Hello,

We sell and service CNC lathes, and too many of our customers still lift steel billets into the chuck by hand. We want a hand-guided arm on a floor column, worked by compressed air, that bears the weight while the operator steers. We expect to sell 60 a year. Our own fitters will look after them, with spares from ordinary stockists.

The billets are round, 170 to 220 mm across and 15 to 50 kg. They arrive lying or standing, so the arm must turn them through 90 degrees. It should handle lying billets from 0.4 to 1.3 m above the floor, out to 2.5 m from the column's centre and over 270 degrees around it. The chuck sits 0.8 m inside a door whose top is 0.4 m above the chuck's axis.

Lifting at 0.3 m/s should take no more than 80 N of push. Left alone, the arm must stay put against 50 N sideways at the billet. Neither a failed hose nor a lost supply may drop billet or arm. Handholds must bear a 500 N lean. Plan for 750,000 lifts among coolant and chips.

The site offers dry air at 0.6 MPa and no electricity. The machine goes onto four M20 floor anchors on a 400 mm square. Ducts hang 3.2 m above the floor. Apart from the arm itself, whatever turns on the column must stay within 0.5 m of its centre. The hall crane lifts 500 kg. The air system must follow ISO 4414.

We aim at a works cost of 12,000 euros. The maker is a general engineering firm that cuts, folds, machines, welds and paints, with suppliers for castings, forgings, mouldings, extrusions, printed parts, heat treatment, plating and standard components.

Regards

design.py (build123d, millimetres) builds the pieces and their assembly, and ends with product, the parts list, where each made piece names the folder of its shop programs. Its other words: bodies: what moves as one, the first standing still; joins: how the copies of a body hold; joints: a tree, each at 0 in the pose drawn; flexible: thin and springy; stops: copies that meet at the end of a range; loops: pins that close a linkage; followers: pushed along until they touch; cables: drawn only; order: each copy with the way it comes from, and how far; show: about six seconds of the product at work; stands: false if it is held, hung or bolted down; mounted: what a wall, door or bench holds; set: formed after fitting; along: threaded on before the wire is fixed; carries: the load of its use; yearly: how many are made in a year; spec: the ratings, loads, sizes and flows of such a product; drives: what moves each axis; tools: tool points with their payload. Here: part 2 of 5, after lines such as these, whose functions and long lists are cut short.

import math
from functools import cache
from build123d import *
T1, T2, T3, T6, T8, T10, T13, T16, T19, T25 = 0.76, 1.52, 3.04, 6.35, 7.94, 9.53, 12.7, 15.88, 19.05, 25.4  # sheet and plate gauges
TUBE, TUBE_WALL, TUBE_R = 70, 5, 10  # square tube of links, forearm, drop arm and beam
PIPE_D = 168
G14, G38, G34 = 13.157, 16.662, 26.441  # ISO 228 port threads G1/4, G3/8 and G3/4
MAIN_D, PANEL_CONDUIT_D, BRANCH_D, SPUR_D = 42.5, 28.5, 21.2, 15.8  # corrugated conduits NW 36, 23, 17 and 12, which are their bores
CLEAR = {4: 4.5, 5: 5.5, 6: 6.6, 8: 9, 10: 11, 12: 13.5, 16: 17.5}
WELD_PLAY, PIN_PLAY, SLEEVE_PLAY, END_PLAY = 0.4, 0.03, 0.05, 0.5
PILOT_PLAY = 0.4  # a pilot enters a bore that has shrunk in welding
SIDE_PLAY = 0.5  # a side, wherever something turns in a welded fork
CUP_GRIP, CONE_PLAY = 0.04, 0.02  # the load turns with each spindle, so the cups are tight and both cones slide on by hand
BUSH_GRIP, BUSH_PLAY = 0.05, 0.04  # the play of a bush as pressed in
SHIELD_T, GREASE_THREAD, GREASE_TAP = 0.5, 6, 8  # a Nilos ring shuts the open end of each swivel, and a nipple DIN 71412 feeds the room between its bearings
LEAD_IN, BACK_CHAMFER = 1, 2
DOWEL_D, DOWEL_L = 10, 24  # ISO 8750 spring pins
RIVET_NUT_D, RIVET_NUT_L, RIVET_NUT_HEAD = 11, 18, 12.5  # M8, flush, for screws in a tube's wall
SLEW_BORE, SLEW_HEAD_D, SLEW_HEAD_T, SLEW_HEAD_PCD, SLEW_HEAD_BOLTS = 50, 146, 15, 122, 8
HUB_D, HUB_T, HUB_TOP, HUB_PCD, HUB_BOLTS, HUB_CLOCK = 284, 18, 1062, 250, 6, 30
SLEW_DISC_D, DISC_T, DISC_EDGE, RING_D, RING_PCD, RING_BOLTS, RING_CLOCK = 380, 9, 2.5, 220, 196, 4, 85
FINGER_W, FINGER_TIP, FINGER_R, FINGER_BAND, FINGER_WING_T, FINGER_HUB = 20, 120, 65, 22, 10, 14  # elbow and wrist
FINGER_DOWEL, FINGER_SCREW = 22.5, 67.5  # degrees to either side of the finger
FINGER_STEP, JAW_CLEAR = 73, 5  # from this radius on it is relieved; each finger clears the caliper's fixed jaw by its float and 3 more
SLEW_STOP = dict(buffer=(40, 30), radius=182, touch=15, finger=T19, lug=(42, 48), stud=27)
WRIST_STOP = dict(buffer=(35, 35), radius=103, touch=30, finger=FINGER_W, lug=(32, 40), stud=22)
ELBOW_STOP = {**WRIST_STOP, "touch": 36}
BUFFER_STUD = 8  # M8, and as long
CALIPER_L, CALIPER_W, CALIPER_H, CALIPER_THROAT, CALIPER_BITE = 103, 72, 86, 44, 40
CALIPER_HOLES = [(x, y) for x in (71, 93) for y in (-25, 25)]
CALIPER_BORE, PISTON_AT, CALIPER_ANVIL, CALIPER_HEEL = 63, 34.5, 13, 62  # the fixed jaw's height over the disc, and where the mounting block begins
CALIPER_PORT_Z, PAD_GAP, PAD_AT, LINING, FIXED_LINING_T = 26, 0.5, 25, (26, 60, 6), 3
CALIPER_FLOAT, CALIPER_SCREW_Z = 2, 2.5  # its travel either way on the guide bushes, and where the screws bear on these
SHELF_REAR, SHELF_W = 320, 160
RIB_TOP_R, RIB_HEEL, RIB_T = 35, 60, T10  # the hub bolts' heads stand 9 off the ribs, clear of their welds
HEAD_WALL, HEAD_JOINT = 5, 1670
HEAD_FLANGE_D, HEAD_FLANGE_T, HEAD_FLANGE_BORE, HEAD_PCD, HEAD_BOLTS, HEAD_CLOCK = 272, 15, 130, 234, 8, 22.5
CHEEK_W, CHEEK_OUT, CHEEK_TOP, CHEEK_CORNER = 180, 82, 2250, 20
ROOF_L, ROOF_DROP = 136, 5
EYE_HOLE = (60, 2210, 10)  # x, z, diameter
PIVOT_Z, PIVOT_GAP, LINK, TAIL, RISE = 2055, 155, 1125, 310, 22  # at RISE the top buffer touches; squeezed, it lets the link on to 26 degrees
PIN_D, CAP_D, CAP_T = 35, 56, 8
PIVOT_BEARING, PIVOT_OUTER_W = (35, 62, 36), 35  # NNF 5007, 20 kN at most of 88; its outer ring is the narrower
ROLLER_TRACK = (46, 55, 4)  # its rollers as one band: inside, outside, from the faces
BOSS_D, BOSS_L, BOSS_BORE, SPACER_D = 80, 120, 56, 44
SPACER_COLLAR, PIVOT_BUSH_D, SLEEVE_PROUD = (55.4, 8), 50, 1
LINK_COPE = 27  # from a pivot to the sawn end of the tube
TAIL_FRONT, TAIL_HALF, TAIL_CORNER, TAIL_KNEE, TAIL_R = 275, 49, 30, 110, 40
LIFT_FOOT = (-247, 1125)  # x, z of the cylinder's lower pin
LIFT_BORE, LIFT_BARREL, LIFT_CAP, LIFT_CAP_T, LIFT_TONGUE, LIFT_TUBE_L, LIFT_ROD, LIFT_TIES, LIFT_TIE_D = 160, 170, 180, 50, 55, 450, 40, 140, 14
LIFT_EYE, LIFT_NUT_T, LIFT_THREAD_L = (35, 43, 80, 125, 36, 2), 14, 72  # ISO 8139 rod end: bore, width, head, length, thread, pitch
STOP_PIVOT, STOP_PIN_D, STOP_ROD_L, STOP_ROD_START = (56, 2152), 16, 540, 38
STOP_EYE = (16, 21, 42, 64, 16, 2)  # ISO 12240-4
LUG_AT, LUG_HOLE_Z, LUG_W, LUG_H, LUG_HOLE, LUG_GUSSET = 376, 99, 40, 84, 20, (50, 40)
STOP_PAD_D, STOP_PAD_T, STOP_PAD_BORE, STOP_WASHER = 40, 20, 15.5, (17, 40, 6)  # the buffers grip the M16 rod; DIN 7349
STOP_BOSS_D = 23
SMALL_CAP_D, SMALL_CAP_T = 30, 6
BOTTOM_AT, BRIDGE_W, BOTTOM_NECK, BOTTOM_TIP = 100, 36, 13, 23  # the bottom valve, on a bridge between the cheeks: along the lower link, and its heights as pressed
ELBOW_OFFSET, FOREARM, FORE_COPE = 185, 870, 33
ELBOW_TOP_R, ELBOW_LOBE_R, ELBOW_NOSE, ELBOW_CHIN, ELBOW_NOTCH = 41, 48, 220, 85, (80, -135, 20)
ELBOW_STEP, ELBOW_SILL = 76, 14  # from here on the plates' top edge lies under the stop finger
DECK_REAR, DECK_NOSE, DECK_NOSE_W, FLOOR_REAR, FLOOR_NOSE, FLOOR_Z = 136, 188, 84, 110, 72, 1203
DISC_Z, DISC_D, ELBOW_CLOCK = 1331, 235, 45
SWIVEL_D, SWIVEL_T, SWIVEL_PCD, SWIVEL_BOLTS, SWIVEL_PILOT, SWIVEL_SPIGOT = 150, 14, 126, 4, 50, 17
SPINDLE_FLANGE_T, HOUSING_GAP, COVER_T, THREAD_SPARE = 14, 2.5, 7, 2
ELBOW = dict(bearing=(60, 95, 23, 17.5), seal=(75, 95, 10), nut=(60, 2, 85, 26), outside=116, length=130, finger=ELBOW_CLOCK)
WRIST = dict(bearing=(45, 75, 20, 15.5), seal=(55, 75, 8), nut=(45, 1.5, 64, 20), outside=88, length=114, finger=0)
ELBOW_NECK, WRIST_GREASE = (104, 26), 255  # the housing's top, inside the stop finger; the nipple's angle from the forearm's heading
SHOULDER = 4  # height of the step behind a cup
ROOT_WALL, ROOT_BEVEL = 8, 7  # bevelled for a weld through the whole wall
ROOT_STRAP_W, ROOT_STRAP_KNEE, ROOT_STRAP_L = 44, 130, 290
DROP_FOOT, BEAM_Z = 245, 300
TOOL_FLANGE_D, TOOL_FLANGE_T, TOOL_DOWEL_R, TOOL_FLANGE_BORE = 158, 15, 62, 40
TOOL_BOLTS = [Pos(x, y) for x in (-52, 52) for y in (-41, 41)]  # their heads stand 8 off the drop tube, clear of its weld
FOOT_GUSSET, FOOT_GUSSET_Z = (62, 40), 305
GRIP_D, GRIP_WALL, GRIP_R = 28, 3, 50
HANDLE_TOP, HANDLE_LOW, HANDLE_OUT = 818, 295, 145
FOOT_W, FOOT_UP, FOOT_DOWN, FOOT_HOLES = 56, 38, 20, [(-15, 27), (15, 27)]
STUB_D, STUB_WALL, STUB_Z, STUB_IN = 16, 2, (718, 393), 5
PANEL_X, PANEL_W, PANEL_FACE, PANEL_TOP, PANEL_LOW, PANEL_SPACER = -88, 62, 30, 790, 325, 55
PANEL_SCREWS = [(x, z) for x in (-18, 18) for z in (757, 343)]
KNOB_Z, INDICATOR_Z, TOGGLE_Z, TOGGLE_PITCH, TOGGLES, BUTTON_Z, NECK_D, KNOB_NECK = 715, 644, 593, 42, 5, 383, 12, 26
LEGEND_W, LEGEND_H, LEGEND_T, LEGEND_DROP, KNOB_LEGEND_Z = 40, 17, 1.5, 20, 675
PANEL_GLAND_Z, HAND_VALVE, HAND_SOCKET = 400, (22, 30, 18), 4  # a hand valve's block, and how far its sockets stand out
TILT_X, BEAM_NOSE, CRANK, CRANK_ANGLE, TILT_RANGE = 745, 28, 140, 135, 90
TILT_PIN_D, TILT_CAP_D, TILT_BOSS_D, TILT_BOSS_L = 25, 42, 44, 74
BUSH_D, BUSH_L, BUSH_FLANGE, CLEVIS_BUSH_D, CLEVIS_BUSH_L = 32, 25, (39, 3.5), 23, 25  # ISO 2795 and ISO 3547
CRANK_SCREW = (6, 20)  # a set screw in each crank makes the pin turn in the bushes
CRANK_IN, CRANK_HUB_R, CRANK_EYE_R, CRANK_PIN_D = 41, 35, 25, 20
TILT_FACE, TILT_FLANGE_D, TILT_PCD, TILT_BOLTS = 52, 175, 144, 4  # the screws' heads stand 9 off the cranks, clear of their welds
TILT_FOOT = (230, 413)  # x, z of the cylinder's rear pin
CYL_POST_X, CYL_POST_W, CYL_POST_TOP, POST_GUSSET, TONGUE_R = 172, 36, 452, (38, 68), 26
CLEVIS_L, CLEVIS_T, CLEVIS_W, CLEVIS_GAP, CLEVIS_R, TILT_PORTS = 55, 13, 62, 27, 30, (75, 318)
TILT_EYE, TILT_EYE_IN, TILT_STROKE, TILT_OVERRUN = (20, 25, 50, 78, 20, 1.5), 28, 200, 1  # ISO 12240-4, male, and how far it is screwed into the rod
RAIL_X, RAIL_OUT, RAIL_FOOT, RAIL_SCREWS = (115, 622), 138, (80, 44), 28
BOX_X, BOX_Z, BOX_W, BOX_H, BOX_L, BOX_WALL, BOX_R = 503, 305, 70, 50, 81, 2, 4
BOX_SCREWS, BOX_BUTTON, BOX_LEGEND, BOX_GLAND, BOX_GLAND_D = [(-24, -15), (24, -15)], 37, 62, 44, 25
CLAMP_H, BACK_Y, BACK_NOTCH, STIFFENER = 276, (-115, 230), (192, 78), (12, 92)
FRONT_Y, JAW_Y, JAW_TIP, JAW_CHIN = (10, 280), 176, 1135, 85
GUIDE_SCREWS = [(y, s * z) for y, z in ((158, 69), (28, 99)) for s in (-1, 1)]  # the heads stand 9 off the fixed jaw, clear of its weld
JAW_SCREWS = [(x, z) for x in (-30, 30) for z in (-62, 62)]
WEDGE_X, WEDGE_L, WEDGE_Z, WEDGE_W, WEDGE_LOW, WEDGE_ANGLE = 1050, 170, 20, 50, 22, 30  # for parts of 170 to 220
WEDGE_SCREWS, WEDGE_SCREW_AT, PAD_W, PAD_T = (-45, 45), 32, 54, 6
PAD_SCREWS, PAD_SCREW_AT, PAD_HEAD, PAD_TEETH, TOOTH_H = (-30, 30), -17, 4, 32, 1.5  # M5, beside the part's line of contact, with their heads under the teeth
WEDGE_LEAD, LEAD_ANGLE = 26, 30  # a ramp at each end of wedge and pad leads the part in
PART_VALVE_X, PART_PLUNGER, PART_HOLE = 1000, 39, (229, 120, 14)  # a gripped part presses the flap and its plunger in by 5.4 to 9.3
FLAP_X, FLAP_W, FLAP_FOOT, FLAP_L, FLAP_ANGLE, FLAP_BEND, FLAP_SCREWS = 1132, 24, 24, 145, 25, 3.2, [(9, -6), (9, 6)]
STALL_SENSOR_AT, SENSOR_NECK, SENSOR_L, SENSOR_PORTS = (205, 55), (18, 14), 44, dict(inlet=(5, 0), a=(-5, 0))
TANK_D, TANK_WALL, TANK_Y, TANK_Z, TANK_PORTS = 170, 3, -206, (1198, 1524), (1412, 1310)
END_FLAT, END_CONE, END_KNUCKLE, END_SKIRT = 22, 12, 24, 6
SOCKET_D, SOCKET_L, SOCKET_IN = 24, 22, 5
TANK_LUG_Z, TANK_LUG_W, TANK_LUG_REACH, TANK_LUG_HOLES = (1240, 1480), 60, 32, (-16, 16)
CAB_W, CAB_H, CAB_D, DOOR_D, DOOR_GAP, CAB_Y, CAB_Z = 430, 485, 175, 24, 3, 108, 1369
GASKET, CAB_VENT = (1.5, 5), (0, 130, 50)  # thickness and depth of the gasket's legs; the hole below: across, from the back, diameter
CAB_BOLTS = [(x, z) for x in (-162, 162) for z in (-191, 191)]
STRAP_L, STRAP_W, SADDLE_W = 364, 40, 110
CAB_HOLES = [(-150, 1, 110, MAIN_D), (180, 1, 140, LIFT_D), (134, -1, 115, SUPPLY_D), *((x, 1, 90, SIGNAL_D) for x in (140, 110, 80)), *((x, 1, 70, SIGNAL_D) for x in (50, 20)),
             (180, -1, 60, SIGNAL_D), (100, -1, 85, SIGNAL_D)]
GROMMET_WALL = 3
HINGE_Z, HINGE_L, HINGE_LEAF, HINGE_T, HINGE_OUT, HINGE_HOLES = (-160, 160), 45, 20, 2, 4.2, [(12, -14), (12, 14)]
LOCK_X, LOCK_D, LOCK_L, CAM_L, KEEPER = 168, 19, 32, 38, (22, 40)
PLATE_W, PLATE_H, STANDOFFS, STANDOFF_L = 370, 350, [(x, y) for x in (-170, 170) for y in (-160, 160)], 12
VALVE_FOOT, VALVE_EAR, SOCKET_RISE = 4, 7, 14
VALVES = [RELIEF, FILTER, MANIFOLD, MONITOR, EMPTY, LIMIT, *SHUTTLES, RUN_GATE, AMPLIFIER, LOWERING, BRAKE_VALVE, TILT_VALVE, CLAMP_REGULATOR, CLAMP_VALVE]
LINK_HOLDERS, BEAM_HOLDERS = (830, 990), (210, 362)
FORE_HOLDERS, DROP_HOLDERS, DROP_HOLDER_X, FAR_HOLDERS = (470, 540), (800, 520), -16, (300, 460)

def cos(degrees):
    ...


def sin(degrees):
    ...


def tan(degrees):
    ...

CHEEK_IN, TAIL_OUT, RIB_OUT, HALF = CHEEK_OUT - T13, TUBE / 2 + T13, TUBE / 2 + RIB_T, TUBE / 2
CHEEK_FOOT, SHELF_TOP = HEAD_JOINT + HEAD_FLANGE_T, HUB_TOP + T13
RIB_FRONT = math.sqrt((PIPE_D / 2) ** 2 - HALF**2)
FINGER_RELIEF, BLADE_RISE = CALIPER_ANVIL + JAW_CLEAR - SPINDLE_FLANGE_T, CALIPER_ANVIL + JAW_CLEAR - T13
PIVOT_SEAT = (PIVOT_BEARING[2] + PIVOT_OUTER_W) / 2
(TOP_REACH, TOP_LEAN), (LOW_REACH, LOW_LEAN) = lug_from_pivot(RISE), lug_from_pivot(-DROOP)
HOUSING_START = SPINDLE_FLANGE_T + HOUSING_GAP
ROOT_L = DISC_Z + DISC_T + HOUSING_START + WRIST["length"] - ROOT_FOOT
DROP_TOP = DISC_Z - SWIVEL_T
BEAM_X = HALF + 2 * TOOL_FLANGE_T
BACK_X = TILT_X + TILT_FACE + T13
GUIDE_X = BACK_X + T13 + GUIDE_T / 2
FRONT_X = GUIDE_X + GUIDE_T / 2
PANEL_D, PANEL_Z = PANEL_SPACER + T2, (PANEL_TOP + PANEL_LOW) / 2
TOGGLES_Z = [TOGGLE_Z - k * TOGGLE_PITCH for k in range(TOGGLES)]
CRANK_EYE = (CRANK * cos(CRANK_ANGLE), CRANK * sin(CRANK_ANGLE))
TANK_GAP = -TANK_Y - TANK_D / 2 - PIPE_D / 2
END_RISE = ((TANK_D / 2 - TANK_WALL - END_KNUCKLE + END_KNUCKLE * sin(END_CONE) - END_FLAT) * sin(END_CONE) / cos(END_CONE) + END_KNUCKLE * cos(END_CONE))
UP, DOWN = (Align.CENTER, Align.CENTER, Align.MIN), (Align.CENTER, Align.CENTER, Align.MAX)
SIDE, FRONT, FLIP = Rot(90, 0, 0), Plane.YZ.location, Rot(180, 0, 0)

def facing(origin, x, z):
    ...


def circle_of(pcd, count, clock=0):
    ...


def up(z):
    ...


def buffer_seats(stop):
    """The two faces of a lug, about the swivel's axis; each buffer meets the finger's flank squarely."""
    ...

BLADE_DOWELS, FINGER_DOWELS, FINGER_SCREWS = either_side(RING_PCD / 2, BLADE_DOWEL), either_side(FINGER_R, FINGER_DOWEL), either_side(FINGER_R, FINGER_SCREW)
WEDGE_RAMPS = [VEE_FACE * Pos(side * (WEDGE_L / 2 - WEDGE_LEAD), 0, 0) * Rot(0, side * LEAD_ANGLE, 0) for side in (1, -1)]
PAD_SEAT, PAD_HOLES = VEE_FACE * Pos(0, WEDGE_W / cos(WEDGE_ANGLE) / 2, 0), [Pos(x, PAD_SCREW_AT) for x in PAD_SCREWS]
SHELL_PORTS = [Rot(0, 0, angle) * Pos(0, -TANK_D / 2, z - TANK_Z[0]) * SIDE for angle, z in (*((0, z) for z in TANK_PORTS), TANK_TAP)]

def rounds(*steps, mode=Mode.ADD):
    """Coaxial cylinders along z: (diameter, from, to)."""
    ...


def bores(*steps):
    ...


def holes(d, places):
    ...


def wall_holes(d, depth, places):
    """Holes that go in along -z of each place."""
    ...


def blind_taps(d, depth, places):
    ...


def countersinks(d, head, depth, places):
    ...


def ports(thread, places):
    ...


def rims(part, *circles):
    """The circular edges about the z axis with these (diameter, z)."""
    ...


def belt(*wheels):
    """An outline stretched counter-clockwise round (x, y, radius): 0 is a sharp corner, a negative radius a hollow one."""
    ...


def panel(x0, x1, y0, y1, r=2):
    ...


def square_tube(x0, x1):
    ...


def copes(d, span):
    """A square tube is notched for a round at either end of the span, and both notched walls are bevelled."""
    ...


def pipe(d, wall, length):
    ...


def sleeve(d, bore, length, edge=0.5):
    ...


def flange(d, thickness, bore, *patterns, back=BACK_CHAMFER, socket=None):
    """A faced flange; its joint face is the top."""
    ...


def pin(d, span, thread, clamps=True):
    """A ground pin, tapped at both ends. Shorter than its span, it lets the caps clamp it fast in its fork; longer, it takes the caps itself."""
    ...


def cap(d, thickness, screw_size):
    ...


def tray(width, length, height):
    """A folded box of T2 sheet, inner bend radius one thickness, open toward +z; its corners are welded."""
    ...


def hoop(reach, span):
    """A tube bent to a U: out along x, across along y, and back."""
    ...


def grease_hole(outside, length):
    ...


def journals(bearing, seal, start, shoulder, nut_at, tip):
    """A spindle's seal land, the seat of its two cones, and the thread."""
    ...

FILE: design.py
def make_stop_finger():
    with BuildPart() as p:
        with BuildSketch() as s:
            with BuildLine(mode=Mode.PRIVATE):
                band = CenterArc((0, 0), FINGER_R, -FINGER_SCREW, 2 * FINGER_SCREW)
            SlotArc(band, FINGER_BAND)
            with Locations((FINGER_R, 0)):
                Rectangle(FINGER_TIP - FINGER_R, FINGER_W, align=(Align.MIN, Align.CENTER))
            tip, neck = s.vertices().group_by(Axis.X)[:-3:-1]
            fillet(tip, 2)
            fillet(neck, 3)
        extrude(amount=T25)
        with Locations(*((0, side * (FINGER_HUB + FINGER_TIP / 2), FINGER_WING_T) for side in (-1, 1))):
            Box(2 * FINGER_TIP, FINGER_TIP, T25, align=UP, mode=Mode.SUBTRACT)
        with Locations((FINGER_STEP, 0)):
            Box(FINGER_TIP, FINGER_TIP, FINGER_RELIEF, align=(Align.MIN, Align.CENTER, Align.MIN), mode=Mode.SUBTRACT)
        holes(DOWEL_D, FINGER_DOWELS)
        countersinks(CLEAR[8], 2.24 * 8, FINGER_WING_T, [at * up(FINGER_WING_T) for at in FINGER_SCREWS])  # ISO 10642
    return p.part


def buffer_lug(stop):
    (width, height), seats = stop["lug"], buffer_seats(stop)
    (x, y, _), flare = seats[0].position, width / 2 * tan(stop["touch"])
    with BuildPart() as p:
        extrude(belt((x - width / 2, flare - y, 0), (x + width / 2, -flare - y, 0), (x + width / 2, y + flare, 0), (x - width / 2, y - flare, 0)), height)
        blind_taps(BUFFER_STUD, BUFFER_STUD + 2, seats)
    return p.part


def make_slew_lug():
    return buffer_lug(SLEW_STOP)


def make_elbow_lug():
    return buffer_lug(ELBOW_STOP)


def make_wrist_lug():
    return buffer_lug(WRIST_STOP)


# ---- Head
def make_shelf():
    with BuildPart() as p:
        extrude(belt((0, 0, HUB_D / 2), (10 - SHELF_REAR, SHELF_W / 2 - 10, 10), (10 - SHELF_REAR, 10 - SHELF_W / 2, 10)), T13)
        Hole(SLEW_HEAD_D / 2)
        holes(CLEAR[12], circle_of(HUB_PCD, HUB_BOLTS, HUB_CLOCK))
    return p.part


def make_shelf_rib():
    x, z = LIFT_FOOT[0], LIFT_FOOT[1] - SHELF_TOP
    with BuildPart() as p:
        extrude(belt((x - RIB_HEEL, 0, 0), (-RIB_FRONT, 0, 0), (-RIB_FRONT, z + RIB_TOP_R, 0), (x, z, RIB_TOP_R)), RIB_T)
        holes(PIN_D, [(x, z)])
    return p.part


def caliper_seat(width, thickness):
    with BuildPart() as p:
        extrude(panel(CALIPER_HEEL, CALIPER_L, -width / 2, width / 2, 3), thickness)
        holes(8, CALIPER_HOLES)
    return p.part


def make_slew_brake_seat():
    return caliper_seat(CALIPER_W, T25)


def make_head_tube():
    return pipe(PIPE_D, HEAD_WALL, HEAD_JOINT - HEAD_FLANGE_T - SHELF_TOP)


def make_head_flange():
    return flange(HEAD_FLANGE_D, HEAD_FLANGE_T, HEAD_FLANGE_BORE, (CLEAR[12], circle_of(HEAD_PCD, HEAD_BOLTS, HEAD_CLOCK)), (DOWEL_D, circle_of(HEAD_PCD, 2, 90)))


def make_cheek():
    w, h, c = CHEEK_W / 2, CHEEK_TOP - CHEEK_FOOT, CHEEK_CORNER
    with BuildPart() as p:
        extrude(belt((-w, 0, 0), (w, 0, 0), (w, h - c, 0), (w - c, h, 0), (c - w, h, 0), (-w, h - c, 0)), T13)
        holes(SPACER_D, [(0, PIVOT_Z - CHEEK_FOOT - k * PIVOT_GAP) for k in range(2)])
        holes(STOP_PIN_D, [(STOP_PIVOT[0], STOP_PIVOT[1] - CHEEK_FOOT)])
        holes(EYE_HOLE[2], [(EYE_HOLE[0], EYE_HOLE[1] - CHEEK_FOOT)])
    return p.part


def make_head_roof():
    with BuildPart() as p:
        Box(ROOF_L, 2 * CHEEK_IN, T10, align=UP)
    return p.part


def make_valve_bridge():
    with BuildPart() as p:
        Box(BRIDGE_W, 2 * CHEEK_IN, T6, align=UP)
        Hole((NECK_D + 0.3) / 2)
    return p.part


def saddle(width, reach, radius):
    """A plate that sits on a pipe about the origin and stands out along y."""
    with BuildSketch() as s:
        Rectangle(width, reach, align=(Align.CENTER, Align.MIN))
        fillet(s.vertices().group_by(Axis.Y)[-1], 3)
        Circle(radius, mode=Mode.SUBTRACT)
    return s.sketch


def make_tank_lug():
    with BuildPart() as p:
        extrude(saddle(TANK_LUG_W, PIPE_D / 2 + TANK_LUG_REACH, PIPE_D / 2), T6)
        holes(CLEAR[8], [(x, PIPE_D / 2 + TANK_GAP / 2) for x in TANK_LUG_HOLES])
    return p.part


def make_tank_ear():
    with BuildPart() as p:
        extrude(saddle(TANK_LUG_W, TANK_D / 2 + TANK_LUG_REACH, TANK_D / 2), T6)
        holes(CLEAR[8], [(x, TANK_D / 2 + TANK_GAP / 2) for x in TANK_LUG_HOLES])
    return p.part


def make_cabinet_saddle():
    with BuildPart() as p:
        extrude(saddle(SADDLE_W, CAB_Y - T8, PIPE_D / 2), T8)
    return p.part


def make_cabinet_strap():
    with BuildPart() as p:
        extrude(panel(-STRAP_L / 2, STRAP_L / 2, -STRAP_W / 2, STRAP_W / 2, 10), T8)
        holes(CLEAR[8], [(x, 0) for x, z in CAB_BOLTS if z > 0])
    return p.part


# ---- Parallelogram
LINK_TAPS = [Pos(x, -HALF, 0) * SIDE for x in LINK_HOLDERS]


def make_link_tube():
    with BuildPart() as p:
        square_tube(LINK_COPE, LINK - LINK_COPE)
        copes(BOSS_D, LINK)
        wall_holes(5, TUBE_WALL, LINK_TAPS)  # they also vent the tube
    return p.part


def make_link_boss():
    half, seat, width = BOSS_L / 2, PIVOT_BEARING[1] - CUP_GRIP, PIVOT_SEAT
    with BuildPart() as p:
        rounds((BOSS_D, -half, half))
        bores((BOSS_BORE, -half, half), (seat, -half, width - half), (seat, half - width, half))
        chamfer(rims(p, *((d, z) for d in (BOSS_D, seat) for z in (-half, half))), LEAD_IN)
    return p.part


def make_tail_plate():
    front, edge, knee = TAIL_FRONT - TAIL_CORNER, TAIL_HALF - TAIL_CORNER, TAIL_HALF - TAIL_R
    with BuildPart() as p:
        extrude(belt((front, -edge, TAIL_CORNER), (front, edge, TAIL_CORNER), (-TAIL_KNEE, knee, TAIL_R), (-TAIL, 0, TAIL_R), (-TAIL_KNEE, -knee, TAIL_R)), T13)
        Hole((BOSS_D + WELD_PLAY) / 2)
        holes(PIN_D, [(-TAIL, 0)])
    return p.part


def make_stop_lug():
    with BuildPart() as p:
        extrude(belt((-LUG_W / 2, 0, 0), (LUG_W / 2, 0, 0), (LUG_W / 2 - 5, LUG_H - 5, 5), (5 - LUG_W / 2, LUG_H - 5, 5)), T19)
        holes(LUG_HOLE, [(0, LUG_HOLE_Z - HALF)])
    return p.part


def make_lug_gusset():
    w, h = LUG_GUSSET
    with BuildPart() as p:
        extrude(belt((0, 0, 0), (w, 0, 0), (w, 5, 0), (5, h, 0), (0, h, 0)), T8)
    return p.part


def make_pivot_pin():
    return pin(PIN_D, 2 * CHEEK_OUT, 10)


def make_inner_spacer():  # its collar keeps it on the axis until the pin comes
    length, bore, (collar, width) = BOSS_L - 2 * PIVOT_BEARING[2], PIN_D + 0.3, SPACER_COLLAR
    with BuildPart() as p:
        rounds((SPACER_D, 0, length), (collar, (length - width) / 2, (length + width) / 2))
        Hole(bore / 2)
        chamfer(rims(p, *((d, z) for d in (SPACER_D, bore) for z in (0, length)), *((collar, (length + side * width) / 2) for side in (-1, 1))), LEAD_IN)
    return p.part


def make_outer_spacer():  # it slides in through the near plate of its fork, and so takes up the fork's width as welded
    return sleeve(SPACER_D - SLEEVE_PLAY, PIN_D, CHEEK_OUT + SLEEVE_PROUD - BOSS_L / 2, LEAD_IN)


def make_pivot_bush():  # the caps clamp the bearings to the far plate through its flange
    shoulder, end, spigot = CHEEK_IN - BOSS_L / 2, CHEEK_OUT - END_PLAY - BOSS_L / 2, SPACER_D - SLEEVE_PLAY
    with BuildPart() as p:
        rounds((PIVOT_BUSH_D, 0, shoulder), (spigot, shoulder, end))
        Hole(PIN_D / 2)
        chamfer(rims(p, (PIVOT_BUSH_D, 0), (spigot, end), (PIN_D, 0), (PIN_D, end)), LEAD_IN)
    return p.part


def make_pivot_cap():
    return cap(CAP_D, CAP_T, 10)


def make_cylinder_pin():
    return pin(PIN_D, 2 * TAIL_OUT, 10)


def make_shelf_pin():
    return pin(PIN_D, 2 * RIB_OUT, 10)


def make_tail_spacer():
    return sleeve(SPACER_D, PIN_D + 0.3, HALF - LIFT_EYE[1] / 2 - SIDE_PLAY)


def make_stop_pin():
    return pin(STOP_PIN_D, 2 * CHEEK_OUT, 6)


def make_stop_spacer():  # welded to its cheek, it carries the pin right up to the rod end
    return pipe(STOP_BOSS_D, (STOP_BOSS_D - STOP_PIN_D) / 2, CHEEK_IN - STOP_EYE[1] / 2 - SIDE_PLAY)


def make_small_cap():
    return cap(SMALL_CAP_D, SMALL_CAP_T, 6)


def make_stop_buffer():
    return pipe(STOP_PAD_D, (STOP_PAD_D - STOP_PAD_BORE) / 2, STOP_PAD_T)


def make_top_buffer():  # mitred to meet the lug with its whole face
    with BuildPart() as p:
        rounds((STOP_PAD_D, -STOP_PAD_T, STOP_PAD_T))
        Hole(STOP_PAD_BORE / 2)
        split(bisect_by=Plane.XY.rotated((0, -TOP_LEAN, 0)))
    return p.part


# ---- Elbow and wrist
def make_elbow_plate():
    x, z, r = ELBOW_NOTCH
    with BuildPart() as p:
        extrude(belt((0, -PIVOT_GAP, ELBOW_LOBE_R), (x, z, -r), (ELBOW_NOSE - 10, 10 - ELBOW_CHIN, 10), (ELBOW_NOSE - 10, ELBOW_SILL - 10, 10),
                     (ELBOW_STEP + 10, ELBOW_SILL + 10, -10), (ELBOW_STEP - 12, ELBOW_TOP_R - 10, 10), (0, 0, ELBOW_TOP_R)), T13)
        holes(SPACER_D, [(0, 0), (0, -PIVOT_GAP)])
    return p.part


def deck(rear, nose, nose_width):
    side = ELBOW_NOSE - ELBOW_OFFSET
    return belt((-rear, -CHEEK_IN, 0), (side, -CHEEK_IN, 0), (nose - 8, 8 - nose_width / 2, 8), (nose - 8, nose_width / 2 - 8, 8), (side, CHEEK_IN, 0), (-rear, CHEEK_IN, 0))


def make_elbow_deck():
    with BuildPart() as p:
        extrude(deck(DECK_REAR, DECK_NOSE, DECK_NOSE_W), T10)
        Hole((ELBOW["outside"] + WELD_PLAY) / 2)
    return p.part


def make_elbow_brake_seat():
    return caliper_seat(CALIPER_W, T13)


def make_elbow_floor():
    with BuildPart() as p:
        extrude(deck(FLOOR_REAR, FLOOR_NOSE, DECK_NOSE_W), T10)
        Hole((ELBOW["outside"] + WELD_PLAY) / 2)
    return p.part


def stations(joint):
    """Along a spindle from its flange: the shoulder, the far end of the housing, the locknut and the tip."""
    end = HOUSING_START + joint["length"]
    return HOUSING_START + joint["seal"][2] + 1, end, end + SHIELD_T + COVER_T, end + SHIELD_T + COVER_T + joint["nut"][3] + THREAD_SPARE


def housing(joint, neck=None):
    (_, cup, width, _), outside, length = joint["bearing"], joint["outside"], joint["length"]
    seat, (neck_d, neck_l) = cup - CUP_GRIP, neck or (outside, length / 2)
    with BuildPart() as p:
        rounds((neck_d, 0, neck_l), (outside, neck_l, length))
        bores((cup - 2 * SHOULDER, 0, length), (seat, 0, joint["seal"][2] + 1 + width), (seat, length - width, length))
        chamfer(rims(p, (neck_d, 0), (outside, length), (seat, 0), (seat, length)), LEAD_IN)
        grease_hole(outside, length)
    return p.part


def spindle(joint):
    (land, _, nut_at, tip), pilot, seal, seat = stations(joint), SWIVEL_PILOT - PILOT_PLAY, joint["seal"][0] - PIN_PLAY, joint["bearing"][0]
    with BuildPart() as p:
        rounds((pilot, -SWIVEL_SPIGOT, 0), (SWIVEL_D, 0, SPINDLE_FLANGE_T), *journals(joint["bearing"], joint["seal"], SPINDLE_FLANGE_T, land, nut_at, tip))
        chamfer(rims(p, (pilot, -SWIVEL_SPIGOT), (SWIVEL_D, 0), (SWIVEL_D, SPINDLE_FLANGE_T), (seal, land)), LEAD_IN)
        chamfer(rims(p, (seat, tip)), 1.5)
        holes(12, circle_of(SWIVEL_PCD, SWIVEL_BOLTS))
        for size, places in ((DOWEL_D, FINGER_DOWELS), (8, FINGER_SCREWS)):
            holes(size, [Rot(0, 0, joint["finger"]) * at for at in places])
    return p.part


def cover(joint):
    """It clamps the shield on the cone, and stands just clear of the housing."""
    seat, outside = joint["bearing"][:2]
    with BuildPart() as p:
        rounds((outside + 2, 0, COVER_T))
        Hole((seat + 0.2) / 2)
        chamfer(rims(p, (outside + 2, COVER_T)), 2)
    return p.part


def make_elbow_housing():
    return housing(ELBOW, ELBOW_NECK)


def make_elbow_spindle():
    return spindle(ELBOW)


def make_elbow_cover():
    return cover(ELBOW)


def make_wrist_housing():
    return housing(WRIST)


def make_wrist_spindle():
    return spindle(WRIST)


def make_wrist_cover():
    return cover(WRIST)


def make_swivel_disc():
    with BuildPart() as p:
        rounds((DISC_D, 0, DISC_T))
        fillet(p.edges().filter_by(GeomType.CIRCLE), DISC_EDGE)
        Hole(SWIVEL_PILOT / 2)
        holes(CLEAR[12], circle_of(SWIVEL_PCD, SWIVEL_BOLTS))
    return p.part


def make_swivel_flange():
    return flange(SWIVEL_D, SWIVEL_T, SWIVEL_PILOT, (CLEAR[12], circle_of(SWIVEL_PCD, SWIVEL_BOLTS)))


def make_forearm_root():
    outside = WRIST["outside"]
    with BuildPart() as p:
        rounds((outside, 0, ROOT_L))
        Hole(outside / 2 - ROOT_WALL)
        chamfer(rims(p, (outside, 0)), ROOT_BEVEL)
    return p.part


def make_root_cap():
    with BuildPart() as p:
        rounds((WRIST["outside"] - ROOT_WALL, 0, T3))
    return p.part


def make_root_strap():
    half = ROOT_STRAP_W / 2
    with BuildPart() as p:
        extrude(belt((0, -half, 0), (ROOT_STRAP_KNEE, -half, 0), (ROOT_STRAP_L - 8, 0, 8), (ROOT_STRAP_KNEE, half, 0), (0, half, 0)), T6)
        Hole(WRIST["outside"] / 2)
    return p.part


FORE_TAPS = [Pos(x, 0, -HALF) * FLIP for x in FORE_HOLDERS]


def make_forearm_tube():
    with BuildPart() as p:
        square_tube(FORE_COPE, FOREARM - FORE_COPE)
        copes(WRIST["outside"], FOREARM)
        wall_holes(5, TUBE_WALL, FORE_TAPS)
    return p.part


def make_wrist_brake_seat():
    return caliper_seat(TUBE, T16)


# ---- Drop arm; the tube's x runs down from its top
DROP_NUTS = [Pos(DROP_TOP - z - way * v, u, -HALF) * FLIP for z, way in ((HANDLE_TOP, 1), (HANDLE_LOW, -1)) for u, v in FOOT_HOLES]
DROP_TAPS = [Pos(DROP_TOP - z, -HALF, DROP_HOLDER_X) * SIDE for z in DROP_HOLDERS]


def make_drop_tube():
    with BuildPart() as p:
        square_tube(0, DROP_TOP - DROP_FOOT)
        countersinks(RIVET_NUT_D, RIVET_NUT_HEAD, TUBE_WALL, DROP_NUTS)
        wall_holes(5, TUBE_WALL, DROP_TAPS)
    return p.part


def make_tube_cap():
    half = HALF - TUBE_WALL / 2
    with BuildPart() as p:
        extrude(panel(-half, half, -half, half, TUBE_R - TUBE_WALL / 2), T3)
    return p.part


def make_tool_flange():
    return flange(TOOL_FLANGE_D, TOOL_FLANGE_T, TOOL_FLANGE_BORE, (CLEAR[12], TOOL_BOLTS), (DOWEL_D, circle_of(2 * TOOL_DOWEL_R, 2, 90)))


def make_foot_gusset():
    w, h = FOOT_GUSSET
    with BuildPart() as p:
        extrude(belt((0, 0, 0), (w, 0, 0), (w, 6, 0), (6, h, 0), (0, h, 0)), T8)
    return p.part


HANDLE_REACH, HANDLE_SPAN = HANDLE_OUT - HALF - T8, HANDLE_TOP - HANDLE_LOW
STUB_L = HANDLE_OUT - GRIP_D / 2 + STUB_IN + PANEL_X - PANEL_W / 2


def make_handle():
    with BuildPart() as p:
        hoop(HANDLE_REACH, HANDLE_SPAN)
        wall_holes(STUB_D, GRIP_D / 2, [facing((HANDLE_REACH - GRIP_D / 2, z - HANDLE_LOW, 0), (0, 1, 0), (-1, 0, 0)) for z in STUB_Z])
    return p.part


def make_handle_foot():
    with BuildPart() as p:
        extrude(panel(-FOOT_W / 2, FOOT_W / 2, -FOOT_DOWN, FOOT_UP, 4), T8)
        holes(CLEAR[8], FOOT_HOLES)
        Hole(4)  # vent
    return p.part


def make_panel_stub():
    return pipe(STUB_D, STUB_WALL, STUB_L)


def make_panel_box():
    with BuildPart() as p:
        tray(PANEL_W, PANEL_TOP - PANEL_LOW, PANEL_D)
        holes(NECK_D + 0.3, [(0, z - PANEL_Z) for z in (*TOGGLES_Z, INDICATOR_Z, BUTTON_Z)])
        holes(KNOB_NECK + 0.3, [(0, KNOB_Z - PANEL_Z)])
        holes(CLEAR[4], [(x, z - PANEL_Z) for x, z in PANEL_SCREWS])
    return p.part


def make_panel_lid():
    with BuildPart() as p:
        extrude(panel(-PANEL_W / 2, PANEL_W / 2, PANEL_LOW - PANEL_Z, PANEL_TOP - PANEL_Z), T2)
        holes(CLEAR[4], [(x, z - PANEL_Z) for x, z in PANEL_SCREWS])
        holes(PANEL_CONDUIT_D + 2 * GROMMET_WALL, [(0, PANEL_GLAND_Z - PANEL_Z)])
    return p.part


def make_legend_plate():
    with BuildPart() as p:
        extrude(panel(-LEGEND_W / 2, LEGEND_W / 2, -LEGEND_H / 2, LEGEND_H / 2, 1), LEGEND_T)
    return p.part


# ---- Beam and tilt
BEAM_NUTS = [Pos(x + side * RAIL_SCREWS, 0, -HALF) * FLIP for x in RAIL_X for side in (-1, 1)]
BEAM_TAPS = [*(Pos(x, 0, -HALF) * FLIP for x in BEAM_HOLDERS), *(Pos(BOX_X - x, BOX_Z - BEAM_Z + z, -HALF) * FLIP for x, z in BOX_SCREWS), *(Pos(x, 0, HALF) for x in FAR_HOLDERS)]


def make_beam_tube():
    with BuildPart() as p:
        square_tube(BEAM_X, TILT_X + BEAM_NOSE)
        holes(TILT_BOSS_D + WELD_PLAY, [(TILT_X, 0)])
        countersinks(RIVET_NUT_D, RIVET_NUT_HEAD, TUBE_WALL, BEAM_NUTS)
        wall_holes(5, TUBE_WALL, BEAM_TAPS)
    return p.part


def make_tilt_boss():
    return sleeve(TILT_BOSS_D, BUSH_D, TILT_BOSS_L, LEAD_IN)


def make_cylinder_post():
    with BuildPart() as p:
        Box(CYL_POST_W, CYL_POST_TOP - BEAM_Z - HALF, T19, align=(Align.CENTER, Align.MIN, Align.MIN))
    return p.part


def make_post_gusset():
    with BuildPart() as p:
        extrude(belt((BEAM_X, 0, 0), (CYL_POST_X, 0, 0), (CYL_POST_X, POST_GUSSET[1], 0), (BEAM_X, POST_GUSSET[0], 0)), T13)
    return p.part


def make_clevis_tongue():
    root = CYL_POST_X + T19 - TILT_FOOT[0]
    with BuildPart() as p:
        extrude(belt((root, -TONGUE_R - 10, 0), (0, 0, TONGUE_R), (root, TONGUE_R + 10, 0)), T25)
        Hole(CLEVIS_BUSH_D / 2)
    return p.part


def make_clevis_pin():
    return pin(CRANK_PIN_D, CLEVIS_W, 6)


RAIL_REACH, RAIL_SPAN = RAIL_OUT - HALF - T8, RAIL_X[1] - RAIL_X[0]


def make_rail():
    with BuildPart() as p:
        hoop(RAIL_REACH, RAIL_SPAN)
    return p.part


def make_rail_foot():
    w, h = RAIL_FOOT
    with BuildPart() as p:
        extrude(panel(-w / 2, w / 2, -h / 2, h / 2, 4), T8)
        holes(CLEAR[8], [(-RAIL_SCREWS, 0), (RAIL_SCREWS, 0)])
        Hole(4)  # vent
    return p.part


def make_button_box():
    with BuildPart() as p:
        with BuildSketch():
            RectangleRounded(BOX_W, BOX_H, BOX_R)
            RectangleRounded(BOX_W - 2 * BOX_WALL, BOX_H - 2 * BOX_WALL, BOX_R - BOX_WALL, mode=Mode.SUBTRACT)
        extrude(amount=BOX_L)
        wall_holes(NECK_D + 0.3, BOX_WALL, [facing((0, BOX_H / 2, BOX_BUTTON), (1, 0, 0), (0, 1, 0))])
        wall_holes(BOX_GLAND_D, BOX_WALL, [facing((BOX_W / 2, 0, BOX_GLAND), (0, 1, 0), (1, 0, 0))])
    return p.part


def make_box_end():
    with BuildPart() as p:
        extrude(panel(-BOX_W / 2, BOX_W / 2, -BOX_H / 2, BOX_H / 2, BOX_R), T3)
        holes(CLEAR[5], BOX_SCREWS)
    return p.part


CRANK_TAP = facing((0, -CRANK_HUB_R, T13 / 2), (1, 0, 0), (0, -1, 0))


def make_crank():
    with BuildPart() as p:
        extrude(belt((0, 0, CRANK_HUB_R), (TILT_FACE, -CRANK_HUB_R, 0), (TILT_FACE, CRANK_HUB_R, 0), (*CRANK_EYE, CRANK_EYE_R)), T13)
        Hole(TILT_PIN_D / 2)
        holes(CRANK_PIN_D, [CRANK_EYE])
        wall_holes(CRANK_SCREW[0], CRANK_HUB_R, [CRANK_TAP])
    return p.part


def make_tilt_flange():
    with BuildPart() as p:
        rounds((TILT_FLANGE_D, 0, T13))
        holes(CLEAR[12], circle_of(TILT_PCD, TILT_BOLTS))
    return p.part


def make_tilt_pin():
    return pin(TILT_PIN_D, 2 * (CRANK_IN + T13), 8, clamps=False)


def make_tilt_cap():
    return cap(TILT_CAP_D, SMALL_CAP_T, 8)


def make_crank_pin():
    return pin(CRANK_PIN_D, 2 * (CRANK_IN + T13), 6)


def make_crank_spacer():
    return sleeve(CRANK_PIN_D + 8, CRANK_PIN_D + 0.5, CRANK_IN - TILT_EYE[1] / 2 - SIDE_PLAY)


# ---- Clamp
def make_back_plate():
    (y0, y1), (notch_y, notch_z), h = BACK_Y, BACK_NOTCH, CLAMP_H / 2
    with BuildPart() as p:
        extrude(belt((y0 + 2, 2 - h, 2), (y1 - 2, 2 - h, 2), (y1 - 2, notch_z - 2, 2), (notch_y + 6, notch_z + 6, -6), (notch_y - 2, h - 2, 2), (y0 + 2, h - 2, 2)), T13)
        holes(12, circle_of(TILT_PCD, TILT_BOLTS))
        holes(CLEAR[12], GUIDE_SCREWS)
    return p.part


def make_stiffener():
    with BuildPart() as p:
        extrude(panel(BACK_Y[0], STIFFENER[0], STIFFENER[1], CLAMP_H / 2), T6)
    return p.part


def make_front_plate():
    with BuildPart() as p:
        extrude(panel(*FRONT_Y, -CLAMP_H / 2, CLAMP_H / 2), T10)
        holes(CLEAR[12], GUIDE_SCREWS)
        holes(PART_HOLE[2], [PART_HOLE[:2]])
        holes(SENSOR_NECK[0] + 2, [STALL_SENSOR_AT])
    return p.part


def jaw(root):
    h = CLAMP_H / 2
    return belt((root, -h, 0), (FRONT_X + T10 + 20, -h, 0), (JAW_TIP - 5, 5 - JAW_CHIN, 5), (JAW_TIP - 5, h - 5, 5), (root, h, 0))


WEDGE_HOLES = [(WEDGE_X + x, side * (WEDGE_Z + WEDGE_SCREW_AT)) for x in WEDGE_SCREWS for side in (-1, 1)]


def make_fixed_jaw():
    with BuildPart() as p:
        extrude(jaw(FRONT_X + T10), T10)
        holes(CLEAR[8], WEDGE_HOLES)
        holes(NECK_D + 0.3, [(PART_VALVE_X, 0)])
        holes(4, [(FLAP_X - x, z) for x, z in FLAP_SCREWS])
    return p.part


def make_moving_jaw():
    with BuildPart() as p:
        extrude(jaw(BACK_X + T13 + 3), T10)
        holes(CLEAR[8], WEDGE_HOLES)
        holes(CLEAR[12], [(GUIDE_X + x, z) for x, z in JAW_SCREWS])
    return p.part


WEDGE_SECTION = [(WEDGE_Z, 0), (WEDGE_Z + WEDGE_W, 0), (WEDGE_Z + WEDGE_W, WEDGE_LOW + WEDGE_W * tan(WEDGE_ANGLE)), (WEDGE_Z, WEDGE_LOW)]


def make_jaw_wedge():
    with BuildPart() as p:
        with BuildSketch(Plane.YZ):
            Polygon(*WEDGE_SECTION, align=None)
        extrude(amount=WEDGE_L / 2, both=True)
        for ramp in WEDGE_RAMPS:
            split(bisect_by=Plane(ramp), keep=Keep.BOTTOM)
        blind_taps(8, 18, [Pos(x, WEDGE_Z + WEDGE_SCREW_AT, 0) * FLIP for x in WEDGE_SCREWS])
        blind_taps(5, 13, [PAD_SEAT * at for at in PAD_HOLES])
    return p.part

def make_jaw_pad():  # its teeth lie across the part, and so hold it upright
    half, bevel = WEDGE_L / 2 - WEDGE_LEAD, PAD_T / tan(LEAD_ANGLE)
    flat = half - bevel
    teeth = [(flat - k * flat / PAD_TEETH, PAD_T - TOOTH_H * (k % 2)) for k in range(2 * PAD_TEETH + 1)]
    with BuildPart() as p:
        with BuildSketch(Plane.XZ):
            Polygon((-half, 0), (half, 0), *teeth, align=None)
        extrude(amount=PAD_W / 2, both=True)
        with Locations(*PAD_HOLES):
            bores((12, PAD_HEAD, PAD_T + 1))
        countersinks(CLEAR[5], 2.24 * 5, PAD_HEAD, [at * up(PAD_HEAD) for at in PAD_HOLES])  # ISO 10642
    return p.part


FLAP_RAMP = PART_PLUNGER / tan(FLAP_ANGLE)


def make_part_flap():  # the part rides up its ramp, and so presses the plunger along its axis
    with BuildPart() as p:
        with BuildLine(Plane.XZ) as middle:
            FilletPolyline((0, T1 / 2), (FLAP_FOOT, T1 / 2), (FLAP_FOOT + FLAP_RAMP, PART_PLUNGER + T1 / 2), (FLAP_L, PART_PLUNGER + T1 / 2), radius=FLAP_BEND + T1 / 2)
        with BuildSketch(Plane.YZ) as section:
            Rectangle(FLAP_W, T1, align=(Align.CENTER, Align.MIN))
        sweep(section.sketch, middle.line)
        holes(CLEAR[4], FLAP_SCREWS)
    return p.part


# ---- Reservoir
def make_tank_shell():
    with BuildPart() as p:
        rounds((TANK_D, 0, TANK_Z[1] - TANK_Z[0]))
        Hole(TANK_D / 2 - TANK_WALL)
        wall_holes(SOCKET_D, 2 * SOCKET_IN, SHELL_PORTS)
    return p.part


def dished_end():
    """A spun end, open toward +z, its inside starting at z = 0."""
    r, lean = TANK_D / 2 - TANK_WALL, T3 * sin(END_CONE / 2) / cos(END_CONE / 2)
    centre = Vector(r - END_KNUCKLE, END_RISE)
    with BuildSketch(Plane.XZ) as s:
        with BuildLine():
            for t, shift in ((0, 0), (T3, lean)):
                knuckle = CenterArc(centre, END_KNUCKLE + t, END_CONE - 90, 90 - END_CONE)
                Polyline((0, -t), (END_FLAT + shift, -t), knuckle @ 0)
                Line(knuckle @ 1, (r + t, END_RISE + END_SKIRT))
            Line((0, 0), (0, -T3))
            Line((r, END_RISE + END_SKIRT), (r + T3, END_RISE + END_SKIRT))
        make_face()
    revolve(s.sketch, Axis.Z)


def make_tank_top():
    with BuildPart() as p:
        dished_end()
    return p.part


def make_tank_bottom():
    with BuildPart() as p:
        dished_end()
        Hole(SOCKET_D / 2)
    return p.part


def make_tank_socket():
    with BuildPart() as p:
        rounds((SOCKET_D - 0.2, 0, SOCKET_L))
        chamfer(p.edges().filter_by(GeomType.CIRCLE), 0.5)
        Hole(G38 / 2)
    return p.part


# ---- Cabinet
def make_cabinet():
    with BuildPart() as p:
        tray(CAB_W, CAB_H, CAB_D)
        holes(CLEAR[8], CAB_BOLTS)
        holes(8.7, STANDOFFS)  # self-clinching standoffs M6
        for x, side, z, d in CAB_HOLES:
            wall_holes(d + 2 * GROMMET_WALL, T2, [facing((x, side * CAB_H / 2, z), (1, 0, 0), (0, side, 0))])
        wall_holes(CAB_VENT[2], T2, [facing((CAB_VENT[0], -CAB_H / 2, CAB_VENT[1]), (1, 0, 0), (0, -1, 0))])
        wall_holes(CLEAR[4], T2, [facing((-CAB_W / 2, y + v, CAB_D + DOOR_GAP / 2 - u), (0, 1, 0), (-1, 0, 0)) for y in HINGE_Z for u, v in HINGE_HOLES])
    return p.part


def make_door():
    with BuildPart() as p:
        tray(CAB_W, CAB_H, DOOR_D)
        holes(LOCK_D + 0.3, [(LOCK_X, 0)])
        wall_holes(CLEAR[4], T2, [facing((-CAB_W / 2, y + v, DOOR_D + DOOR_GAP / 2 - u), (0, 1, 0), (-1, 0, 0)) for y in HINGE_Z for u, v in HINGE_HOLES])
    return p.part


def make_keeper():
    with BuildPart() as p:
        Box(*KEEPER, T3, align=(Align.MAX, Align.CENTER, Align.MIN))
    return p.part


def ears(valve):
    width, height, _ = valve["block"]
    return [(side * (width / 2 + VALVE_EAR), height / 2 - VALVE_EAR) for side in (-1, 1)]


VALVE_SCREWS = [(valve["at"][0] + x, valve["at"][1] + y) for valve in VALVES for x, y in ears(valve)]


def make_valve_plate():
    with BuildPart() as p:
        extrude(panel(-PLATE_W / 2, PLATE_W / 2, -PLATE_H / 2, PLATE_H / 2, 6), T6)
        holes(CLEAR[6], STANDOFFS)
        holes(4, VALVE_SCREWS)
    return p.part


# ---- Bought: fasteners
KEY = {4: 3, 5: 4, 6: 5, 8: 6, 10: 8, 12: 10, 16: 14}
SMALL_KEY = {4: 2.5, 5: 3, 6: 4, 8: 5, 10: 6}


def hexagon(flats, z0, z1, mode=Mode.ADD):
    with BuildSketch(Plane.XY.offset(z0)) as s:
        RegularPolygon(flats / 2, 6, major_radius=False)
    extrude(s.sketch, z1 - z0, mode=mode)


@cache
def socket_screw(d, length):  # ISO 4762
    head = {4: 7, 5: 8.5, 6: 10, 8: 13, 10: 16, 12: 18, 16: 24}[d]
    with BuildPart() as p:
        rounds((d, -length, 0), (head, 0, d))
        chamfer(rims(p, (d, -length), (head, d)), 0.6)
        hexagon(KEY[d], 0.45 * d, d, Mode.SUBTRACT)
    return p.part


@cache
def countersunk_screw(d, length):  # ISO 10642
    with BuildPart() as p:
        rounds((d, -length, 0))
        chamfer(rims(p, (d, -length)), 0.1 * d)
        Cone(d / 2, 1.12 * d, 0.62 * d, align=DOWN)
        hexagon(SMALL_KEY[d], -0.44 * d, 0, Mode.SUBTRACT)
    return p.part


@cache
def button_screw(d, length):  # ISO 7380
    head, high = {4: 7.6, 5: 9.5, 6: 10.5}[d], 0.55 * d
    with BuildPart() as p:
        rounds((d, -length, 0), (head, 0, high))
        fillet(rims(p, (head, high)), 0.8 * high)
        hexagon(SMALL_KEY[d], 0.4 * high, high, Mode.SUBTRACT)
    return p.part


@cache
def set_screw(d, length):  # ISO 4026
    with BuildPart() as p:
        rounds((d, -length, 0))
        chamfer(rims(p, (d, -length)), 0.1 * d)
        hexagon(d / 2, -0.6 * d, 0, Mode.SUBTRACT)
    return p.part


@cache
def hex_bolt(d, length, flats, high):  # ISO 4017
    with BuildPart() as p:
        rounds((d, -length, 0))
        chamfer(rims(p, (d, -length)), 0.6)
        hexagon(flats, 0, high)
    return p.part


@cache
def nut(d, flats=None, high=None):  # ISO 4032, unless sizes are given
    flats, high = (flats, high) if flats else {4: (7, 3.2), 8: (13, 6.8), 12: (18, 10.8), 16: (24, 14.8)}[d]
    with BuildPart() as p:
        rounds((flats / cos(30) + 0.1, 0, high))
        chamfer(p.edges().filter_by(GeomType.CIRCLE), 0.07 * flats)
        hexagon(flats, 0, high, Mode.INTERSECT)
        Hole(d / 2)
    return p.part


@cache
def rod(d, z0, z1, edge=0.6):
    with BuildPart() as p:
        rounds((d, z0, z1))
        chamfer(p.edges().filter_by(GeomType.CIRCLE), edge)
    return p.part


@cache
def ring(bore, outside, width):
    return pipe(outside, (outside - bore) / 2, width)


def make_panel_spacer():
    with BuildPart() as p:
        hexagon(7, 0, PANEL_SPACER)
        bores((4, 0, 10), (4, PANEL_SPACER - 10, PANEL_SPACER))
    return p.part


def make_rivet_nut():  # as set, with its bulge behind the wall
    with BuildPart() as p:
        rounds((RIVET_NUT_D, -RIVET_NUT_L, 0), (RIVET_NUT_D + 3, -TUBE_WALL - 2, -TUBE_WALL))
        Cone(RIVET_NUT_D / 2, RIVET_NUT_HEAD / 2, (RIVET_NUT_HEAD - RIVET_NUT_D) / 2, align=DOWN)
        bores((8, -RIVET_NUT_L, 0), (CLEAR[8], -TUBE_WALL - 2, 0))
    return p.part


def locknut(thread, _, outside, high):  # KMT: slotted, with locking pins
    with BuildPart() as p:
        rounds((outside, 0, high))
        Hole(thread / 2)
        chamfer(rims(p, (outside, 0), (outside, high)), LEAD_IN)
        with PolarLocations(outside / 2, 4, 20):
            Box(6, 7, high, align=UP, mode=Mode.SUBTRACT)
        wall_holes(5, 3, [at * up(high) for at in circle_of((thread + outside) / 2, 3, 5)])
    return p.part


# ---- Bought: bearings and rod ends
def taper_ring(bore, outside, width, cup_width, is_cup):
    """The cone with its rollers, or the cup; the cone's back face is z = 0, the cup's z = width."""
    small, large = outside / 2 - SHOULDER - 2, outside / 2 - 2.5
    with BuildPart() as p:
        with BuildSketch(Plane.XZ):
            if is_cup:
                Polygon((large + 0.05, width - cup_width), (outside / 2, width - cup_width), (outside / 2, width), (small + 0.05, width), align=None)
            else:
                Polygon((bore / 2, 0), (large - 1, 0), (large, width - cup_width), (small, width), (bore / 2, width), align=None)
        revolve(axis=Axis.Z)
        chamfer(rims(p, (outside, width), (bore, 0)), LEAD_IN)
    return p.part


def shield(bore, outside, width, cup_width):
    """A Nilos ring: clamped on a cone's back face, z = 0, its rim runs on the cup."""
    with BuildPart() as p:
        rounds((outside - 2, -SHIELD_T, width - cup_width - 0.05))
        bores((outside - 2 - 2 * SHIELD_T, 0, width), (bore + 0.2, -SHIELD_T, 0))
    return p.part


def make_grease_nipple():  # DIN 71412 A
    with BuildPart() as p:
        rounds((GREASE_THREAD, -5.5, 0), (4.5, 3, 7), (6.5, 7, 10.5))
        hexagon(7, 0, 3)
        chamfer(rims(p, (6.5, 7), (6.5, 10.5)), 0.9)
    return p.part


def pivot_ring(is_outer):
    (bore, outside, width), (split, band, margin) = PIVOT_BEARING, ROLLER_TRACK
    faces = (width - PIVOT_SEAT, PIVOT_SEAT) if is_outer else (0, width)
    with BuildPart() as p:
        if is_outer:
            rounds((outside, *faces))
            bores((split + 0.1, 0, width), (band + 0.05, margin - 0.02, width - margin + 0.02))
        else:
            rounds((split, *faces), (band, margin, width - margin))
            Hole(bore / 2)
        chamfer(rims(p, *((d, z) for d in (bore, outside) for z in faces)), 0.8)
    return p.part


def make_tilt_bush():
    (d, t), seat, bore = BUSH_FLANGE, BUSH_D + BUSH_GRIP, TILT_PIN_D + BUSH_PLAY
    with BuildPart() as p:
        rounds((seat, t - BUSH_L, 0), (d, 0, t))
        Hole(bore / 2)
        chamfer(rims(p, (seat, t - BUSH_L), (bore, t)), 0.5)
    return p.part


def buffer(d, length):
    with BuildPart() as p:
        rounds((BUFFER_STUD, -BUFFER_STUD, 0), (d, 0, length))
        fillet(rims(p, (d, length)), 2)
        chamfer(rims(p, (BUFFER_STUD, -BUFFER_STUD)), 0.8)
    return p.part


def rod_end(bore, width, head, length, thread, _, is_male=False):
    """The shank points to -z."""
    with BuildPart() as p:
        rounds((thread if is_male else 1.4 * thread, -length, -head / 2 - 2))
        with Locations((0, 0, -head / 2 - 2)):
            Box(0.6 * head, 0.75 * width, head / 2, align=UP)
        with Locations(SIDE):
            rounds((head, -0.375 * width, 0.375 * width), (bore + 8, -width / 2, width / 2))
            Hole(bore / 2)
        if not is_male:
            bores((thread, -length, -head / 2 - 3))
    return p.part


# ---- Bought: cylinders and calipers
CALIPER_PORT = facing((CALIPER_L, 0, CALIPER_PORT_Z), (0, 1, 0), (1, 0, 0))


def make_caliper():
    """x runs outward from the throat, z = 0 is the middle of the disc, the mounting face is at the bottom.
    The body floats either way on four guide bushes, so that both linings bear on the disc; it is drawn in one with them"""
    face = DISC_T / 2 + PAD_GAP
    with BuildPart() as p:
        with Locations(up(CALIPER_H / 2)):
            Box(CALIPER_L, CALIPER_W, CALIPER_H - CALIPER_FLOAT, align=(Align.MIN, Align.CENTER, Align.MAX))
        chamfer(p.edges().filter_by(Axis.Z).group_by(Axis.X)[-1], 5)
        with Locations(up(-face - FIXED_LINING_T)):
            Box(CALIPER_THROAT, CALIPER_W, FIXED_LINING_T + 2 * face + LINING[2] + 1, align=(Align.MIN, Align.CENTER, Align.MIN), mode=Mode.SUBTRACT)
        with Locations(up(-DISC_T / 2 - CALIPER_ANVIL)):
            Box(CALIPER_HEEL, CALIPER_W, CALIPER_H, align=(Align.MIN, Align.CENTER, Align.MAX), mode=Mode.SUBTRACT)
        with Locations(*((x, side * CALIPER_W / 2) for x in (68, 78) for side in (-1, 1))):
            Box(4, 4, CALIPER_H, mode=Mode.SUBTRACT)
        with Locations((PISTON_AT, 0)):
            bores((CALIPER_BORE + 0.1, face + LINING[2], 35))
        with Locations(*CALIPER_HOLES):
            rounds((16, -CALIPER_H / 2, CALIPER_FLOAT - CALIPER_H / 2))
            bores((CLEAR[8], -CALIPER_H / 2, CALIPER_SCREW_Z), (14.5, CALIPER_SCREW_Z, CALIPER_H / 2))
        ports(G14, [CALIPER_PORT])
    return p.part


def make_caliper_pad():
    with BuildPart() as p:
        with Locations((PAD_AT, 0, DISC_T / 2 + PAD_GAP)):
            Box(*LINING, align=UP)
        with Locations((PISTON_AT, 0, DISC_T / 2 + PAD_GAP)):
            rounds((CALIPER_BORE, LINING[2], 28))
    return p.part


def make_caliper_lining():
    with BuildPart() as p:
        with Locations((PAD_AT, 0, -DISC_T / 2 - PAD_GAP)):
            Box(*LINING[:2], FIXED_LINING_T, align=DOWN)
    return p.part


LIFT_CORNERS = GridLocations(LIFT_TIES, LIFT_TIES, 2, 2).locations


def lift_port(z0):
    return facing((0, LIFT_CAP / 2, z0 + LIFT_CAP_T / 2), (1, 0, 0), (0, 1, 0))
